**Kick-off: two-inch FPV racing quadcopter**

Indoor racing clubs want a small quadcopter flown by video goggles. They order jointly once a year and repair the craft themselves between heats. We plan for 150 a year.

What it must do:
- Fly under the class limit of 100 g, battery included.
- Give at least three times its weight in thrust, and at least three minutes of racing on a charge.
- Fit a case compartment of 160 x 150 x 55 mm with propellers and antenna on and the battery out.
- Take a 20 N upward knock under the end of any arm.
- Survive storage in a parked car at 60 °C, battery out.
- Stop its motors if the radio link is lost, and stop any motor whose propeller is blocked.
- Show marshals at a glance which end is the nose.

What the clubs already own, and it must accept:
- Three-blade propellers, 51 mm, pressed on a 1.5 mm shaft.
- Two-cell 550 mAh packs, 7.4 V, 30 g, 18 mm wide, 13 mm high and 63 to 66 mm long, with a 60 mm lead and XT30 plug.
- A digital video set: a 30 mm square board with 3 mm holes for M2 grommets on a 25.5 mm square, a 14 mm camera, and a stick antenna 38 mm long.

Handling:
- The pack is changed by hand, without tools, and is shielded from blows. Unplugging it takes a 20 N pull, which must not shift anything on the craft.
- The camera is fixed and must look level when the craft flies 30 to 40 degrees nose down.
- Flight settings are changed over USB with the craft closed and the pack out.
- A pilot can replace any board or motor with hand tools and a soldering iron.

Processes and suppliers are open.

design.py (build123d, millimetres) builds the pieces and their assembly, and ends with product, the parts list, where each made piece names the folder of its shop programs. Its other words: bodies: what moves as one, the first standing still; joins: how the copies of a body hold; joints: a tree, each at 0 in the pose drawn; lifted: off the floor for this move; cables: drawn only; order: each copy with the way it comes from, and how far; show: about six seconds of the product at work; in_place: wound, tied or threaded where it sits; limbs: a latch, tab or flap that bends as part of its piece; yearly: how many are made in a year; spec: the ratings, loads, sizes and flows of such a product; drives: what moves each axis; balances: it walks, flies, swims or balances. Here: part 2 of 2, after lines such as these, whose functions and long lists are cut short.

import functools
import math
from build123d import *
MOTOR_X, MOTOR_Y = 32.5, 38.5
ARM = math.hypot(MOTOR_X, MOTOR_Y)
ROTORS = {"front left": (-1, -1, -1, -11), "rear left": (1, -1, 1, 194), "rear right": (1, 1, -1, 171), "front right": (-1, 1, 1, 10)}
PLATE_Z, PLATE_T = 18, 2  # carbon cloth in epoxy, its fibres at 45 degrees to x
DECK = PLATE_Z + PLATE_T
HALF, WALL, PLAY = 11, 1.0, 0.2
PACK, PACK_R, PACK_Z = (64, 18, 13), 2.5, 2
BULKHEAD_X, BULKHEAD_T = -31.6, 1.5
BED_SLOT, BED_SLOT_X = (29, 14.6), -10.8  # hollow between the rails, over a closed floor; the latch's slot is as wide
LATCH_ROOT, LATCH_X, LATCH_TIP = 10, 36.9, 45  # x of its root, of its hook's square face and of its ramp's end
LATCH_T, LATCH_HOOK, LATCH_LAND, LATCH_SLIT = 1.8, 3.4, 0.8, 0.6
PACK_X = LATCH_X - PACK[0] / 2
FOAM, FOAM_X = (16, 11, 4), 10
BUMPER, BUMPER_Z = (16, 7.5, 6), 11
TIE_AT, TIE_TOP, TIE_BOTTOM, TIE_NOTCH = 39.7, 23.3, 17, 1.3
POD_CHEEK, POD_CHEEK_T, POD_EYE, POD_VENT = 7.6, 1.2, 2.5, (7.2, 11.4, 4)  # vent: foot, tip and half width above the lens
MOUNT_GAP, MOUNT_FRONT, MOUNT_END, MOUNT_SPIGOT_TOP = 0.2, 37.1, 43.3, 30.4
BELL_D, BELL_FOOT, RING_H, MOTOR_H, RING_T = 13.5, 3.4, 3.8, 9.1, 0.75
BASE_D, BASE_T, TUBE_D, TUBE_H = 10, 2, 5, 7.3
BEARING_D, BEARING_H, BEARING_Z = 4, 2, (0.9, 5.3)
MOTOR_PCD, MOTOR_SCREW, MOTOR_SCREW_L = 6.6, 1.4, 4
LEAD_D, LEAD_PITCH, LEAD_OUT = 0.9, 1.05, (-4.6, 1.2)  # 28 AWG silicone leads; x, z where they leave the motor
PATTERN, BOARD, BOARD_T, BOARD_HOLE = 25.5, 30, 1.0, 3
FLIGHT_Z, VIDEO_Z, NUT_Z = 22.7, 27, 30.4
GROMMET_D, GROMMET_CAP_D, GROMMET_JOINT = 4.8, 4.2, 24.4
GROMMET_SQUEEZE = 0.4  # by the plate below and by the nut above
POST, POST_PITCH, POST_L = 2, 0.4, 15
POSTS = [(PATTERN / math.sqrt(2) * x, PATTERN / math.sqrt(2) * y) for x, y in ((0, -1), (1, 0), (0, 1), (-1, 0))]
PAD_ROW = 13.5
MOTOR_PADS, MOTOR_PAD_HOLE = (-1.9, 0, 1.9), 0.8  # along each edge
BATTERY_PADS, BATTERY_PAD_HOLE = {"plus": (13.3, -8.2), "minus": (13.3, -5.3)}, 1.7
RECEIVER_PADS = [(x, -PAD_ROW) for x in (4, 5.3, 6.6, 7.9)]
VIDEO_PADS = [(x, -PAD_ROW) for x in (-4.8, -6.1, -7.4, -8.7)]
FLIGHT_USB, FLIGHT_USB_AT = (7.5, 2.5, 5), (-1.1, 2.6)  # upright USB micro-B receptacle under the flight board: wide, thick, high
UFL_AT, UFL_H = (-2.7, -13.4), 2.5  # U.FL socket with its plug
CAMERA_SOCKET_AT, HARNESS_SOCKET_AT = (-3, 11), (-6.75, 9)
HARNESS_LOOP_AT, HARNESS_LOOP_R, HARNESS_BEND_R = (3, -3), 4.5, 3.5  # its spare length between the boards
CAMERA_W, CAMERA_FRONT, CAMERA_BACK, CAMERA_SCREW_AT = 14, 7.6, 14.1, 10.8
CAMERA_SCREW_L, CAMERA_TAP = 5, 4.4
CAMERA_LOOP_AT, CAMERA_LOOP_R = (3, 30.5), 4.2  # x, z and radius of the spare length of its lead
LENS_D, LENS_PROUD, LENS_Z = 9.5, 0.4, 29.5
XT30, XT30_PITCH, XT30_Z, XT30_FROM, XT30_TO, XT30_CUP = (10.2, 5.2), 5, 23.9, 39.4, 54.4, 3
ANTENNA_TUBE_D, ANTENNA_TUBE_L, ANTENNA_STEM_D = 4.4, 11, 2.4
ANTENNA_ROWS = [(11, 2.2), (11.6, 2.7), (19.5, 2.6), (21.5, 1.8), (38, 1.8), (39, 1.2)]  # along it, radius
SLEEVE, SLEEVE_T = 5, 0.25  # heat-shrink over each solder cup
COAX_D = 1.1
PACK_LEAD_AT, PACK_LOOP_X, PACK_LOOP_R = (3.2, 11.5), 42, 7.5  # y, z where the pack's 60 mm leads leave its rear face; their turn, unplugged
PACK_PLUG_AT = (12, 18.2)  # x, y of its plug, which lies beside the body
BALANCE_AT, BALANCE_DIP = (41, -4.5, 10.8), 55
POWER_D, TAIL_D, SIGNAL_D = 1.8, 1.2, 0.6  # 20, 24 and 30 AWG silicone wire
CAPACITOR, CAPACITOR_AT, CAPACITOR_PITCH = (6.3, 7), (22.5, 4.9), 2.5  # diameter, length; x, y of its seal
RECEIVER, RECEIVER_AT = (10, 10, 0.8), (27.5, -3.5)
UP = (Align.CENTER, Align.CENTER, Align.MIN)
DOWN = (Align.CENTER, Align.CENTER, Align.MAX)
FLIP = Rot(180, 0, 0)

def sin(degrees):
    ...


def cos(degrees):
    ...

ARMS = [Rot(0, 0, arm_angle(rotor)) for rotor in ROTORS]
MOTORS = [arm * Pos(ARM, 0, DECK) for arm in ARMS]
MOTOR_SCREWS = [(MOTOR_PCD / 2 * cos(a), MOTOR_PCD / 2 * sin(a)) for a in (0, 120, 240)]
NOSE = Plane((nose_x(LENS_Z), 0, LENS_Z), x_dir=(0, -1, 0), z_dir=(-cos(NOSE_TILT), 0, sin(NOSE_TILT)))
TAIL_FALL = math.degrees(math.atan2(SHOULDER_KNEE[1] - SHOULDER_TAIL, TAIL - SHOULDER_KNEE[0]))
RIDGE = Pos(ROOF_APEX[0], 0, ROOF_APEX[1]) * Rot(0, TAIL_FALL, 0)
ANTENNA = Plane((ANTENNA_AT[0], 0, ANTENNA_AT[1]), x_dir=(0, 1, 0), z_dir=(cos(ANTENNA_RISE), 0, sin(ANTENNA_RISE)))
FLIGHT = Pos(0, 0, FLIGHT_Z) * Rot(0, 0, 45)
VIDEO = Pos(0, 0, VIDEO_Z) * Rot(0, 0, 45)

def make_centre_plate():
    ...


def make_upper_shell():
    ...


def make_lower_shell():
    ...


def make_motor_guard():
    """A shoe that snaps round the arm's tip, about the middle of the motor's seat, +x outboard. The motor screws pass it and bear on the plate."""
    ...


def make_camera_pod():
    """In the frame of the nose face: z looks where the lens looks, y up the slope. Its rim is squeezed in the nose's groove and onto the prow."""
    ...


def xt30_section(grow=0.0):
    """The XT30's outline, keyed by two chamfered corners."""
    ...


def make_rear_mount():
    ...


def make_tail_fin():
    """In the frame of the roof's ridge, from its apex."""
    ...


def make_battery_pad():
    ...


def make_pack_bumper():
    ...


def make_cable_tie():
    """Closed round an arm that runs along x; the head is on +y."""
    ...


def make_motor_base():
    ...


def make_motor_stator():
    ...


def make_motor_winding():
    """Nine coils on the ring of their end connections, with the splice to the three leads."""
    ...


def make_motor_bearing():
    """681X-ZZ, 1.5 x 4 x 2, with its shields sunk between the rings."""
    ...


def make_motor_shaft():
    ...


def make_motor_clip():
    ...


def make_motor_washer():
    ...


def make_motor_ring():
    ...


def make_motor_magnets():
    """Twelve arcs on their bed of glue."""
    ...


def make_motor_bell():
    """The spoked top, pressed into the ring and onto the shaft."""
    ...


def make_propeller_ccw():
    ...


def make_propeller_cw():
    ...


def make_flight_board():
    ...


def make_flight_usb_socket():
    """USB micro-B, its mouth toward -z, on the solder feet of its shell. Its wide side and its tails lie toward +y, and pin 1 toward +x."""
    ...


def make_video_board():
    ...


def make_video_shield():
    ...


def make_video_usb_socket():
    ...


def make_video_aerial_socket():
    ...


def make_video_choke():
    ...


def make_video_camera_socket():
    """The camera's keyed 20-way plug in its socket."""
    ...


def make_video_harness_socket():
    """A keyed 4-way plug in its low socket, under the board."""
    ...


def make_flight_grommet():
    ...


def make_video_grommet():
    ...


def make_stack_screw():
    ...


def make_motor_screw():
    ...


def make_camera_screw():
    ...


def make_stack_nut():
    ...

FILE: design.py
# ---------------------------------------------------------------- camera, radio and supply

def make_camera():
    """In the frame of the nose face; one tapped hole in each side."""
    with BuildPart() as camera:
        with BuildSketch(Plane.XY.offset(-CAMERA_BACK)):
            RectangleRounded(CAMERA_W, CAMERA_W, 1.5)
        extrude(amount=CAMERA_BACK - CAMERA_FRONT)
        chamfer(camera.faces().sort_by(Axis.Z)[0].edges(), 0.5)
        with Locations((0, 0, -CAMERA_FRONT)):
            Cylinder(LENS_D / 2, CAMERA_FRONT + LENS_PROUD, align=UP)
        chamfer(camera.edges().sort_by(Axis.Z)[-1], 0.4)
        with Locations((0, 0, LENS_PROUD)):
            Hole(LENS_D / 2 - 1.2, 1.2)
        with Locations(*[Pos(side * CAMERA_W / 2, 0, -CAMERA_SCREW_AT) * Rot(0, side * 90, 0) for side in (1, -1)]):
            Hole(POST / 2, CAMERA_TAP)
    return camera.part


def make_camera_lens():
    r = LENS_D / 2 - 1.2
    with BuildPart() as lens:
        with BuildSketch(Plane.XZ):
            with BuildLine():
                Polyline((0, LENS_PROUD), (0, LENS_PROUD - 1.2), (r, LENS_PROUD - 1.2), (r, LENS_PROUD - 0.8))
                RadiusArc((r, LENS_PROUD - 0.8), (0, LENS_PROUD), -8.3)
            make_face()
        revolve(axis=Axis.Z)
    return lens.part


def make_antenna():
    """A sleeved dipole along z; its stem sits in the rear mount's tube."""
    with BuildPart() as antenna:
        with BuildSketch(Plane.XZ):
            Polygon((0, 1), (ANTENNA_STEM_D / 2 - 0.3, 1), (ANTENNA_STEM_D / 2, 1.5), (ANTENNA_STEM_D / 2, ANTENNA_TUBE_L), *[(r, z) for z, r in ANTENNA_ROWS], (0, ANTENNA_ROWS[-1][0]), align=None)
            fillet([v for v in vertices() if ANTENNA_ROWS[1][0] + 1 < v.Y < ANTENNA_ROWS[-1][0] - 0.5], 1.5)
        revolve(axis=Axis.Z)
    return antenna.part


def make_battery_plug():
    """XT30 male housing, its mouth toward +z."""
    length = XT30_TO - XT30_FROM
    with BuildPart() as plug:
        extrude(xt30_section(), amount=length)
        with BuildSketch(Plane.XY.offset(length)):
            add(xt30_section(-0.6))
        extrude(amount=-6, mode=Mode.SUBTRACT)
        with GridLocations(XT30_PITCH, 1, 2, 1):
            Hole(1)
    return plug.part


def make_battery_plug_pin():
    length = XT30_TO - XT30_FROM
    with BuildPart() as pin:
        Cylinder(1, length - 1, align=UP)
        fillet(pin.edges().sort_by(Axis.Z)[-1], 0.6)
        Cylinder(1.2, XT30_CUP, align=DOWN)
        with Locations((0, 0, -XT30_CUP)):  # solder cup
            Cylinder(0.95, 1.5, align=UP, mode=Mode.SUBTRACT)
    return pin.part


def make_pack():
    with BuildPart() as pack:
        Box(*PACK, align=UP)
        fillet(pack.edges().filter_by(Axis.Y), PACK_R)
        fillet(pack.edges().filter_by(Axis.X), 1)
    return pack.part


def make_pack_plug():
    """XT30 female on the pack's lead, its mouth toward +z."""
    with BuildPart() as plug:
        extrude(xt30_section(), amount=6.5)
        extrude(xt30_section(-0.65), amount=12.4)
        with Locations((0, 0, 12.4)):
            with GridLocations(XT30_PITCH, 1, 2, 1):
                Hole(1, 5.5)
    return plug.part


def make_pack_balance_plug():
    """JST XH, three ways, its mouth toward +z."""
    with BuildPart() as plug:
        Box(8.2, 4.1, 7.5, align=UP)
        with Locations((0, 2.3, 1.5)):  # the ribs that key it
            with GridLocations(5, 1, 2, 1):
                Box(0.8, 0.7, 6, align=UP)
        with Locations((0, 0, 7.5)):
            with GridLocations(2.5, 1, 3, 1):
                Box(1, 1, 4, align=DOWN, mode=Mode.SUBTRACT)
    return plug.part


def make_plug_sleeve():
    """Heat-shrink tube, drawn down from a solder cup onto its lead."""
    cup, lead = 1.2, POWER_D / 2
    bore = [(cup, 0), (cup, -XT30_CUP), (lead, -XT30_CUP - 0.6), (lead, -SLEEVE)]
    with BuildPart() as sleeve:
        with BuildSketch(Plane.XZ):
            Polygon(*bore, *[(r + SLEEVE_T, z) for r, z in bore[::-1]], align=None)
        revolve(axis=Axis.Z)
    return sleeve.part


def make_capacitor():
    """The can stands on z = 0 with its seal, from which two insulated tails leave."""
    d, length = CAPACITOR
    with BuildPart() as capacitor:
        Cylinder(d / 2, length, align=UP)
        fillet(capacitor.edges().filter_by(GeomType.CIRCLE), 0.4)
        with Locations((0, 0, 1.2)):  # the crimp round the seal
            Torus(d / 2 + 0.1, 0.35, mode=Mode.SUBTRACT)
    return capacitor.part


def make_receiver():
    with BuildPart() as receiver:
        Box(*RECEIVER, align=UP)
        with Locations((0, 0, RECEIVER[2])):
            with Locations((0, 2)):
                Box(5, 5, 0.8, align=UP)
            with Locations((-0.5, -2.8)):
                Box(3, 3, 0.8, align=UP)
            with Locations((3.2, -3.2)):  # ceramic aerial
                Box(2.6, 2.6, 3.2, align=UP)
    return receiver.part


# ---------------------------------------------------------------- assembly

SPINS = [Pos(sx * MOTOR_X, sy * MOTOR_Y, DECK) * Rot(0, 0, angle) for sx, sy, _, angle in ROTORS.values()]
HUBS = {sense: [spin * Pos(0, 0, MOTOR_H) for spin, rotor in zip(SPINS, ROTORS.values()) if rotor[2] == sense] for sense in (1, -1)}
TIES = [arm * Pos(TIE_AT, 0, 0) * Rot(0, 0, 0 if sx == sy else 180) for arm, (sx, sy, _, _) in zip(ARMS, ROTORS.values())]
PACK_PLUG = Plane((*PACK_PLUG_AT, XT30[1] / 2), x_dir=(0, 1, 0), z_dir=(-1, 0, 0)).location
BALANCE_PLUG = Plane(BALANCE_AT, x_dir=(0, 1, 0), z_dir=(cos(BALANCE_DIP), 0, -sin(BALANCE_DIP))).location
CAN = Plane((*CAPACITOR_AT, DECK + CAPACITOR[0] / 2), x_dir=(0, 1, 0), z_dir=(1, 0, 0)).location
XT30_PLACE = Plane.YZ.offset(XT30_FROM).location * Pos(0, XT30_Z, 0)


def way(place, at, heading):
    """A point of a cable, with its heading, given in the frame place."""
    point = (place * Pos(*at)).position
    heading = ((place * Pos(*at) * Pos(*heading)).position - point).normalized()
    return ["frame", [round(v, 2) for v in point], [round(v, 3) for v in heading]]


def cable(d, colour, *through):
    return {"d": d, "finish": f"{colour} rubber", "through": list(through)}


def motor_leads():
    """From the pads on the nearest edge of the flight board, along the top of the arm, to the winding."""
    leads = []
    for arm, motor, quarter in zip(ARMS, MOTORS, (2, 3, 0, 1)):
        edge = FLIGHT * Rot(0, 0, 90 * quarter)
        for k, along in zip((-1, 0, 1), MOTOR_PADS):
            leads.append(cable(LEAD_D, "black", way(edge, (PAD_ROW, along, BOARD_T + LEAD_D / 2), (1, 0, 0.05)), way(arm, (ARM / 2, k * LEAD_PITCH, DECK + LEAD_OUT[1]), (1, 0, 0)),
                               way(motor, (LEAD_OUT[0] + 0.4, k * LEAD_PITCH, LEAD_OUT[1]), (1, 0, 0))))
    return leads


def power_leads():
    """From the top of the battery pads, over the capacitor and the receiver, into the plug's sleeves; and the capacitor's tails, low under the flight board."""
    here, aft, ahead, leads = Location(), (1, 0, 0), (-1, 0, 0), []
    for pad, side, colour in zip(BATTERY_PADS.values(), (-1, 1), ("red", "black")):
        above, below, cup = (FLIGHT * Pos(*pad, BOARD_T + POWER_D / 2)).position, (FLIGHT * Pos(*pad, -TAIL_D / 2)).position, side * XT30_PITCH / 2
        crest = (CAPACITOR_AT[0] + CAPACITOR[1] / 2, (above.Y + cup) / 2, DECK + CAPACITOR[0] + POWER_D / 2 + 2 * PLAY)
        leads.append(cable(POWER_D, colour, way(here, above, aft), way(here, crest, (XT30_FROM - above.X, cup - above.Y, 0)),
                           way(here, (XT30_FROM - SLEEVE, cup, XT30_Z), aft), way(here, (XT30_FROM - XT30_CUP + 0.5, cup, XT30_Z), aft)))
        leads.append(cable(TAIL_D, colour, way(CAN, (side * CAPACITOR_PITCH / 2, 0, 0), (0, 0, -1)), way(here, (POSTS[1][0], below.Y, below.Z), ahead), way(here, below, ahead)))
    return leads


def pack_leads():
    """Straight back from the pack's rear face. Unplugged, the pair turns round the right wall; one such turn upward, 50 mm, takes it into the tail's plug."""
    here, aft, (y, z), leads = Location(), (1, 0, 0), PACK_LEAD_AT, []
    for side, colour in zip((-1, 1), ("red", "black")):
        r, high = PACK_LOOP_R, z - side * POWER_D / 2
        turn = [way(Pos(PACK_LOOP_X, y + r, high - angle / 90) * Rot(0, 0, angle), (0, -r, 0), (1, 0, -0.08 * bool(angle))) for angle in range(0, 181, 45)]
        leads.append(cable(POWER_D, colour, way(here, (LATCH_X, y, high), aft), *turn, way(PACK_PLUG, (side * XT30_PITCH / 2, 0, 0), (0, 0, 1))))
    for k, colour in zip((-1, 0, 1), ("red", "white", "black")):
        leads.append(cable(SIGNAL_D, colour, way(here, (LATCH_X, BALANCE_AT[1] + k, z + 1), aft), way(BALANCE_PLUG, (2.5 * k, 0, 0), (0, 0, 1))))
    return leads


def signal_leads():
    here, lying, leads = Location(), BOARD_T + SIGNAL_D / 2, []
    for k, (pad, colour) in enumerate(zip(RECEIVER_PADS, ("red", "black", "white", "yellow"))):
        end = (RECEIVER_AT[0] - RECEIVER[0] / 2 + 0.8, RECEIVER_AT[1] - 3.6 + 1.1 * k, DECK + RECEIVER[2] + SIGNAL_D / 2)
        leads.append(cable(SIGNAL_D, colour, way(FLIGHT, (*pad, lying), (1, -1, 0.5)), way(here, end, (1, 0, -0.4))))
    # The harness is 42 mm long and lies in a loop between the boards, so that it is plugged in with the video board held clear above its posts.
    (x, y), middle = HARNESS_LOOP_AT, (VIDEO_Z - FLIGHT_Z + BOARD_T) / 2
    for k, (pad, colour) in enumerate(zip(VIDEO_PADS, ("red", "black", "white", "yellow"))):
        out, bend_x, reach = 1.2 - 0.8 * k, HARNESS_SOCKET_AT[0] + HARNESS_BEND_R, HARNESS_LOOP_R + HARNESS_BEND_R
        bends = [way(FLIGHT * Pos(*centre, middle) * Rot(0, 0, turn), (0, r, 0), (1, 0, 0)) for centre, r, turns in (
            ((bend_x, y - reach), HARNESS_BEND_R - out, (45, 0)), ((x, y), -HARNESS_LOOP_R - out, range(0, 181, 45)), ((bend_x, y + reach), HARNESS_BEND_R - out, (180, 135))) for turn in turns]
        leads.append(cable(SIGNAL_D, colour, way(FLIGHT, (*pad, lying), (0, 1, 0.4)), *bends, way(VIDEO, (HARNESS_SOCKET_AT[0] + out, HARNESS_SOCKET_AT[1] - 1.7, -0.8), (0, 1, 0))))
    # The camera's lead lies in a loop on the video board, long enough to plug in with the upper shell lifted.
    (x, z), r = CAMERA_LOOP_AT, CAMERA_LOOP_R
    loop = [way(Pos(x, 0, z) * Rot(0, 0, turn), (0, -r, 0), (1, 0, 0)) for turn in range(0, 181, 45)]
    leads.append(cable(COAX_D, "black", way(NOSE.location, (r, CAMERA_W / 2, 2 - CAMERA_BACK), (0, 1, -0.5)), way(here, (POSTS[3][0] + 3, -r, z), (1, 0, 0)), *loop,
                       way(here, (-4, r, z), (-1, 0, 0)), way(VIDEO, (*CAMERA_SOCKET_AT, BOARD_T + 1.6), (-1, 1.6, -0.7))))
    leads.append(cable(COAX_D, "grey", way(VIDEO, (UFL_AT[0] + 1.7, UFL_AT[1] + 1.7, BOARD_T + UFL_H - 0.6), (1, 1, 0)), way(here, (POSTS[1][0] - 5, -3.6, LENS_Z + 0.6), (1, 0, 0)),
                       way(here, (POSTS[1][0] + 3, -3.8, LENS_Z), (1, 0.2, -0.2)), way(here, (MOUNT_FRONT - 4.5, -0.4, LENS_Z - 1), (1, 0.1, 0.25)),
                       way(ANTENNA.location, (0, -0.6, -4.5), (0, 0.2, 1)), way(ANTENNA.location, (0, 0, 1), (0, 0, 1))))
    return leads


def copies(name, count):
    return [f"{name}-{k + 1}" for k in range(count)]


def stator_of(k):
    return [f"Motor base-{k}", f"Motor stator-{k}", f"Motor winding-{k}", f"Motor bearing-{2 * k - 1}", f"Motor bearing-{2 * k}"]


def rotor_of(k):
    return [f"Motor {part}-{k}" for part in ("bell", "ring", "magnets", "shaft", "clip")] + [f"Motor washer-{2 * k - 1}", f"Motor washer-{2 * k}"]


def bought(name, material, finish, grams, **more):
    return {"bought": name, "material": material, "finish": finish, "grams": grams, **more}


def thread(male, d, pitch, start, end):
    return {"male": male, "d": d, "pitch": pitch, "from": list(start), "to": list(end)}


def put(names, side, travel):
    return {"put": names, "from": [round(v, 4) for v in side], "travel": travel}


if __name__ == "__main__":
    guard, tie, motor_screw, stack_screw, camera_screw, nut = make_motor_guard(), make_cable_tie(), make_motor_screw(), make_stack_screw(), make_camera_screw(), make_stack_nut()
    base, stator, winding, bearing = make_motor_base(), make_motor_stator(), make_motor_winding(), make_motor_bearing()
    bell, ring, magnets, shaft, clip, washer = make_motor_bell(), make_motor_ring(), make_motor_magnets(), make_motor_shaft(), make_motor_clip(), make_motor_washer()
    clockwise, anticlockwise, low_grommet, high_grommet = make_propeller_cw(), make_propeller_ccw(), make_flight_grommet(), make_video_grommet()
    pin, sleeve = make_battery_plug_pin(), make_plug_sleeve()
    assembly = Compound(children=[
        Pos(0, 0, PLATE_Z) * make_centre_plate(),  # Centre plate-1
        Location() * make_lower_shell(),  # Lower shell-1
        Location() * make_upper_shell(),  # Upper shell-1
        *[motor * guard for motor in MOTORS],  # Motor guard
        NOSE.location * make_camera_pod(),  # Camera pod-1
        Location() * make_rear_mount(),  # Rear mount-1
        RIDGE * make_tail_fin(),  # Tail fin-1
        Pos(FOAM_X, 0, PLATE_Z - FOAM[2]) * Rot(0, 0, 90) * make_battery_pad(),  # Battery pad-1
        Plane.YZ.offset(BULKHEAD_X).location * Pos(0, BUMPER_Z, 0) * make_pack_bumper(),  # Pack bumper-1
        *[place * tie for place in TIES],  # Cable tie
        *[motor * base for motor in MOTORS],  # Motor base
        *[motor * stator for motor in MOTORS],  # Motor stator
        *[motor * winding for motor in MOTORS],  # Motor winding
        *[motor * Pos(0, 0, z) * bearing for motor in MOTORS for z in BEARING_Z],  # Motor bearing
        *[spin * bell for spin in SPINS],  # Motor bell
        *[spin * ring for spin in SPINS],  # Motor ring
        *[spin * magnets for spin in SPINS],  # Motor magnets
        *[spin * shaft for spin in SPINS],  # Motor shaft
        *[spin * clip for spin in SPINS],  # Motor clip
        *[spin * Pos(0, 0, z) * washer for spin in SPINS for z in (BEARING_Z[0] - 0.25, TUBE_H + 0.05)],  # Motor washer
        *[motor * Pos(x, y, -PLATE_T) * FLIP * motor_screw for motor in MOTORS for x, y in MOTOR_SCREWS],  # Motor screw
        *[hub * clockwise for hub in HUBS[-1]],  # Propeller CW
        *[hub * anticlockwise for hub in HUBS[1]],  # Propeller CCW
        *[Pos(x, y, PLATE_Z) * FLIP * stack_screw for x, y in POSTS],  # Stack screw
        *[Pos(x, y, DECK - GROMMET_SQUEEZE) * low_grommet for x, y in POSTS],  # Flight grommet
        *[Pos(x, y, GROMMET_JOINT) * high_grommet for x, y in POSTS],  # Video grommet
        *[Pos(x, y, NUT_Z) * Rot(0, 0, 20) * nut for x, y in POSTS],  # Stack nut
        FLIGHT * make_flight_board(),  # Flight board-1
        FLIGHT * Pos(*FLIGHT_USB_AT) * make_flight_usb_socket(),  # Flight USB socket-1
        VIDEO * make_video_board(),  # Video board-1
        VIDEO * make_video_shield(),  # Video shield-1
        VIDEO * make_video_usb_socket(),  # Video USB socket-1
        VIDEO * make_video_aerial_socket(),  # Video aerial socket-1
        VIDEO * make_video_choke(),  # Video choke-1
        VIDEO * make_video_camera_socket(),  # Video camera socket-1
        VIDEO * make_video_harness_socket(),  # Video harness socket-1
        NOSE.location * make_camera(),  # Camera-1
        NOSE.location * make_camera_lens(),  # Camera lens-1
        *[NOSE.location * Pos(side * (CAMERA_W / 2 + POD_CHEEK_T), 0, -CAMERA_SCREW_AT) * Rot(0, side * 90, 0) * camera_screw for side in (1, -1)],  # Camera screw
        ANTENNA.location * make_antenna(),  # Antenna-1
        XT30_PLACE * make_battery_plug(),  # Battery plug-1
        *[XT30_PLACE * Pos(side * XT30_PITCH / 2, 0, 0) * pin for side in (-1, 1)],  # Battery plug pin
        *[XT30_PLACE * Pos(side * XT30_PITCH / 2, 0, 0) * sleeve for side in (-1, 1)],  # Plug sleeve
        CAN * make_capacitor(),  # Capacitor-1
        Pos(*RECEIVER_AT, DECK) * make_receiver(),  # Receiver-1
        Pos(PACK_X, 0, PACK_Z) * make_pack(),  # Pack-1
        PACK_PLUG * make_pack_plug(),  # Pack plug-1
        BALANCE_PLUG * make_pack_balance_plug(),  # Pack balance plug-1
    ])

MOTOR = "brushless outrunner motor 1003, 10000 KV, 7.4 V 6 A, shaft 1.5"  # 6 A is its peak; the propeller's wash cools it
TRANSMITTER = "digital video transmitter 5.8 GHz, 25.5 mm pattern, 5 V 3 W"
CAMERA = "FPV nano camera 14 x 14, 3.3 V 0.5 W"
PLUG = "XT30 plug, male, 30 A"
LIPO = "lithium polymer pack 2S 7.4 V 550 mAh 80 C, with 60 mm XT30 lead and balance lead"
PRINTED, SOFT = ({"material": material, "finish": "#232120 plastic"} for material in ("PA12", "TPU"))
PROPELLERS = ["Propeller CW-1", "Propeller CCW-1", "Propeller CW-2", "Propeller CCW-2"]
VIDEO_PARTS = [f"Video {part}-1" for part in ("board", "shield", "USB socket", "aerial socket", "choke", "camera socket", "harness socket")]
ABOVE, BELOW, AHEAD, BEHIND = (0, 0, 1), (0, 0, -1), (-1, 0, 0), (1, 0, 0)
LATCH_HALF, LATCH_OPEN = (BED_SLOT[1] - LATCH_SLIT) / 2, round(math.degrees(math.atan2(LATCH_HOOK + 0.3, LATCH_X - LATCH_ROOT)), 1)
RPM, THRUST, UNPLUG, KNOCK = 48000, 1.0, 20, 20  # a rotor's speed and newtons at 7.4 V; newtons to unplug the pack, and of a knock

product = {
    "name": "EVO2 Racer 2-inch FPV quadcopter",
    "yearly": 150,
    "pieces": {
        "Centre plate": {"folder": "centre_plate", "material": "carbon fibre laminate", "finish": "#1c1c1e plastic"},
        "Lower shell": {"folder": "lower_shell", **PRINTED},
        "Upper shell": {"folder": "upper_shell", **PRINTED},
        "Motor guard": {"folder": "motor_guard", **SOFT},
        "Camera pod": {"folder": "camera_pod", **SOFT},
        "Rear mount": {"folder": "rear_mount", **SOFT},
        "Tail fin": {"folder": "tail_fin", **SOFT},
        "Battery pad": {"folder": "battery_pad", "material": "foam", "finish": "black foam"},
        "Pack bumper": {"folder": "pack_bumper", "material": "foam", "finish": "black foam"},
        "Flight board": {"folder": "flight_board", "material": "FR4", "finish": "black plastic"},
        "Flight USB socket": bought("USB micro-B receptacle, upright, 5 high", "stainless steel", "nickel", 0.25),
        "Cable tie": bought("cable tie 2.5 x 100, nylon, 80 N", "pa66", "black plastic", 0.15, flexible=True),
        "Motor base": bought(MOTOR, "aluminium 7075", "#2a2626 paint", 0.38, threads=[thread(False, MOTOR_SCREW, 0.3, (x, y, 0), (x, y, BASE_T)) for x, y in MOTOR_SCREWS]),
        "Motor stator": bought(MOTOR, "silicon steel", "steel", 0.66),
        "Motor winding": bought(MOTOR, "copper", "copper", 0.6),
        "Motor bearing": bought(MOTOR, "bearing steel", "steel", 0.12),
        "Motor bell": bought(MOTOR, "aluminium 7075", "#c8321e paint", 0.22),
        "Motor ring": bought(MOTOR, "steel", "#e0a018 paint", 0.62),
        "Motor magnets": bought(MOTOR, "neodymium", "nickel", 0.58),
        "Motor shaft": bought(MOTOR, "hardened steel", "steel", 0.17),
        "Motor clip": bought(MOTOR, "spring steel", "blackened steel", 0.01),
        "Motor washer": bought(MOTOR, "brass", "brass", 0.003),
        "Motor screw": bought("button head screw M1.4 x 4, with locking patch", "steel", "blackened steel", 0.07, threads=[thread(True, MOTOR_SCREW, 0.3, (0, 0, 0), (0, 0, -MOTOR_SCREW_L))]),
        "Propeller CW": bought("three-blade propeller 51 mm, 1.5 mm bore, clockwise", "PC", "#24201f clear", 0.7),
        "Propeller CCW": bought("three-blade propeller 51 mm, 1.5 mm bore, anticlockwise", "PC", "#24201f clear", 0.7),
        "Stack screw": bought("button head screw M2 x 15, aluminium, with locking patch", "aluminium 7075", "#1c1c1e anodised aluminium", 0.14, threads=[thread(True, POST, POST_PITCH, (0, 0, 0), (0, 0, -POST_L))]),
        "Stack nut": {"bought": "ISO4032 M2", "finish": "blackened steel"},
        "Flight grommet": bought("damping grommet M2 x 4.8", "silicone", "black rubber", 0.06),
        "Video grommet": bought("damping grommet M2 x 6.4", "silicone", "black rubber", 0.08),
        "Video board": bought(TRANSMITTER, "FR4", "#2b2620 plastic", 3.2),
        "Video shield": bought(TRANSMITTER, "nickel silver", "nickel", 0.9),
        "Video USB socket": bought(TRANSMITTER, "stainless steel", "nickel", 0.5),
        "Video aerial socket": bought(TRANSMITTER, "brass", "brass", 0.06),
        "Video choke": bought(TRANSMITTER, "ferrite", "grey plastic", 0.08),
        "Video camera socket": bought(TRANSMITTER, "PA6", "black plastic", 0.08),
        "Video harness socket": bought(TRANSMITTER, "PA6", "white plastic", 0.06),
        "Camera": bought(CAMERA, "ABS", "black plastic", 3.2, threads=[thread(False, POST, POST_PITCH, (side * CAMERA_W / 2, 0, -CAMERA_SCREW_AT), (side * (CAMERA_W / 2 - CAMERA_TAP), 0, -CAMERA_SCREW_AT)) for side in (1, -1)]),
        "Camera lens": bought(CAMERA, "glass", "clear", 0.1),
        "Camera screw": bought("button head screw M2 x 5", "steel", "blackened steel", 0.19, threads=[thread(True, POST, POST_PITCH, (0, 0, 0), (0, 0, -CAMERA_SCREW_L))]),
        "Antenna": bought("dipole antenna 5.8 GHz, sleeved, U.FL lead", "PVC", "#262322 plastic", 1.0),
        "Battery plug": bought(PLUG, "PA6", "#e8a23c plastic", 0.55),
        "Battery plug pin": bought(PLUG, "brass", "brass", 0.25),
        "Plug sleeve": bought("heat-shrink tube 3.2, 5 long", "polyolefin", "black rubber", 0.01),
        "Capacitor": bought("polymer capacitor 220 uF 16 V, 6.3 x 7, with insulated tails", "aluminium", "aluminium", 0.4),
        "Receiver": bought("radio receiver 2.4 GHz, 10 x 10, 5 V 0.2 W", "FR4", "black plastic", 0.45),
        "Pack": bought(LIPO, "lithium polymer", "#55585c plastic", 28.7),
        "Pack plug": bought(LIPO, "PA6", "#e8a23c plastic", 1.0),
        "Pack balance plug": bought(LIPO, "PA6", "white plastic", 0.3),
    },
    "bodies": {"frame": ["Centre plate-1"], **{f"{name} rotor": rotor_of(k + 1) + [PROPELLERS[k]] for k, name in enumerate(ROTORS)}},
    "joins": [*[[propeller, f"Motor shaft-{k + 1}", "press"] for k, propeller in enumerate(PROPELLERS)],
              *[[tie, shell, "tie"] for tie in copies("Cable tie", 4) for shell in ("Upper shell-1", "Lower shell-1")],
              *[[guard, "Centre plate-1", "snap"] for guard in copies("Motor guard", 4)], ["Pack-1", "Lower shell-1", "snap"],
              ["Tail fin-1", "Upper shell-1", "press"],
              *[["Rear mount-1", other, "press"] for other in ("Centre plate-1", "Battery plug-1", "Antenna-1")],
              *[[sleeve, pin, "press"] for sleeve, pin in zip(copies("Plug sleeve", 2), copies("Battery plug pin", 2))],
              # The foam is self-adhesive, the receiver sits on double-sided tape and the capacitor in a bead of silicone
              ["Pack bumper-1", "Lower shell-1", "glue"], *[[piece, "Centre plate-1", "glue"] for piece in ("Battery pad-1", "Receiver-1", "Capacitor-1")],
              ["Flight USB socket-1", "Flight board-1", "solder"]],
    "limbs": [{"name": "latch", "of": "Lower shell-1", "box": [[LATCH_ROOT, -LATCH_HALF, -1], [LATCH_TIP + 1, LATCH_HALF, PACK_Z + LATCH_HOOK + 1]],
               "at": [LATCH_ROOT, 0, LATCH_T / 2], "axis": [0, 1, 0], "range": [0, LATCH_OPEN], "lifted": True}],
    "joints": [{"name": name, "type": "hinge", "on": "frame", "moves": f"{name} rotor", "at": [sx * MOTOR_X, sy * MOTOR_Y, DECK], "axis": [0, 0, 1]} for name, (sx, sy, _, _) in ROTORS.items()],
    # 10000 rpm/V gives 0.95 mN m an ampere: 3.2 A steady, 5.8 A peak, direct drive.
    "drives": [{"joint": name, "by": [f"Motor stator-{k + 1}", f"Motor magnets-{k + 1}"], "rated": 0.003, "peak": 0.0055, "speed": 6 * RPM} for k, name in enumerate(ROTORS)],
    "balances": True,
    # Rails
    #   VBAT 7.4 V (8.4 full), 24 A peak: the pack (44 A) -> its XT30 -> the tail's XT30 (30 A) -> 20 AWG pair -> flight board J2, with 220 uF across it.
    #        The keyed XT30 is the main switch and the only hard stop. The pack's plug is drawn unplugged; its 60 mm leads reach the tail's plug in one turn.
    #        A racing pack has no fuse or protection board: the flight board warns of low voltage, and the charger watches the cells through the balance plug.
    #   5 V, 2 A: step-down converter U3 on the flight board -> video transmitter (0.7 A with the camera), which stays at 25 mW until the motors are armed.
    #   4.6 V, 0.5 A: from 5 V or from USB, through a diode each -> receiver (0.04 A) and regulator U4.
    #   3.3 V, 0.5 A: regulator U4 -> processor U1, gyro U2 and the four speed controllers' processors.
    # Loads and inputs
    #   Motors, 6 A each: three half bridges at the board's edge that faces the arm -> three 28 AWG leads inside the upper fairing.
    #        A switch bears 12 A and conducts for a third of the time. A driver turns each gate in 0.15 us; the dead time is 0.5 us.
    #        They brake through the low switches, and the idle phase's voltage gives the rotor's angle: no brake or encoder is fitted.
    #        A controller that loses that signal, as with a blocked propeller, cuts its motor.
    #   Receiver: four wires to J7 (4.6 V, ground, serial in and out); the arming switch or a lost link stops all four motors.
    #   Video transmitter: four wires from J8 to its keyed socket. Camera: micro-coaxial bundle to the transmitter. Antenna: 1.1 mm coaxial lead from its U.FL socket.
    #   Set-up: with the pack out, a USB plug goes up through the opening in the floor and the plate into J1; the boot button is in the right window.
    #   Gyro, pack voltage divider and current shunt: on the flight board.
    "cables": motor_leads() + power_leads() + pack_leads() + signal_leads(),

    # On the bench the battery leads are soldered to the XT30 and sleeved, then threaded through the rear mount ahead of the plug.
    # Their other ends, the capacitor's tails that stand up through the same pads, and the motor and receiver leads are soldered from above, before the video board goes on.
    # The coaxial leads are plugged in before the upper shell comes down. Cutting the four ties frees it again, for every board and socket.
    "order": [
        {"put": ["Centre plate-1"]},
        put(copies("Motor guard", 4), BELOW, 10),
        *[put(stator_of(k) + rotor_of(k), ABOVE, 15) for k in (1, 2, 3, 4)],
        put(copies("Motor screw", 12), BELOW, 10),
        put(copies("Stack screw", 4), BELOW, 20),  # tape holds them up until their nuts have caught
        put(["Battery pad-1"], BELOW, 10),
        put(["Receiver-1", "Capacitor-1"], ABOVE, 10),
        {"group": "flight", "steps": [{"put": ["Flight board-1"]}, put(["Flight USB socket-1"], BELOW, 8), *[put([f"Flight grommet-{k + 1}"], (x, y, 0), 8) for k, (x, y) in enumerate(POSTS)]]},
        put(["@flight"], ABOVE, 20),
        {"group": "plug", "steps": [{"put": ["Battery plug-1", *copies("Battery plug pin", 2)]}, put(copies("Plug sleeve", 2), AHEAD, 8)]},
        {"group": "tail", "steps": [{"put": ["Rear mount-1"]}, put(["@plug"], BEHIND, 15), put(["Antenna-1"], ANTENNA.z_dir, 15)]},
        put(["@tail"], ABOVE, 15),
        {"group": "video", "steps": [{"put": VIDEO_PARTS}, *[put([f"Video grommet-{k + 1}"], (x, y, 0), 8) for k, (x, y) in enumerate(POSTS)]]},
        put(["@video"], ABOVE, 15),
        put(copies("Stack nut", 4), ABOVE, 8),
        {"group": "tub", "steps": [{"put": ["Lower shell-1"]}, put(["Pack bumper-1"], ABOVE, 20)]},
        put(["@tub"], BELOW, 25),
        {"group": "nose", "steps": [{"put": ["Camera pod-1"]}, put(["Camera-1", "Camera lens-1"], -NOSE.z_dir, 20), put(["Camera screw-1"], (0, -1, 0), 8), put(["Camera screw-2"], (0, 1, 0), 8)]},
        {"group": "canopy", "steps": [{"put": ["Upper shell-1"]}, put(["Tail fin-1"], (cos(TAIL_FALL), 0, -sin(TAIL_FALL)), 25), put(["@nose"], -NOSE.y_dir, 35)]},
        put(["@canopy"], ABOVE, 30),
        {"put": copies("Cable tie", 4), "in_place": "threaded"},
        put(PROPELLERS, ABOVE, 10),
        put(["Pack-1", "Pack plug-1", "Pack balance plug-1"], BEHIND, PACK[0] + 10),
    ],
    "show": [{"move": {name: sense * 360 * turns for (name, (_, _, sense, _)), turns in zip(ROTORS.items(), so_far)}, "seconds": 1.2, "steady": True}
             for so_far in ((1, 1, 1, 1), (4, 4, 4, 4), (8, 8, 6, 6), (10, 12, 10, 8), (14, 14, 14, 10))],
    "spec": {"grams": 97, "volts": 7.4, "loads": [{"on": PROPELLERS[0], "newtons": THRUST, "way": ABOVE}, {"on": "Battery plug-1", "newtons": UNPLUG, "way": BEHIND},
                                                  {"on": "Motor guard-1", "newtons": KNOCK, "way": ABOVE}]},
}
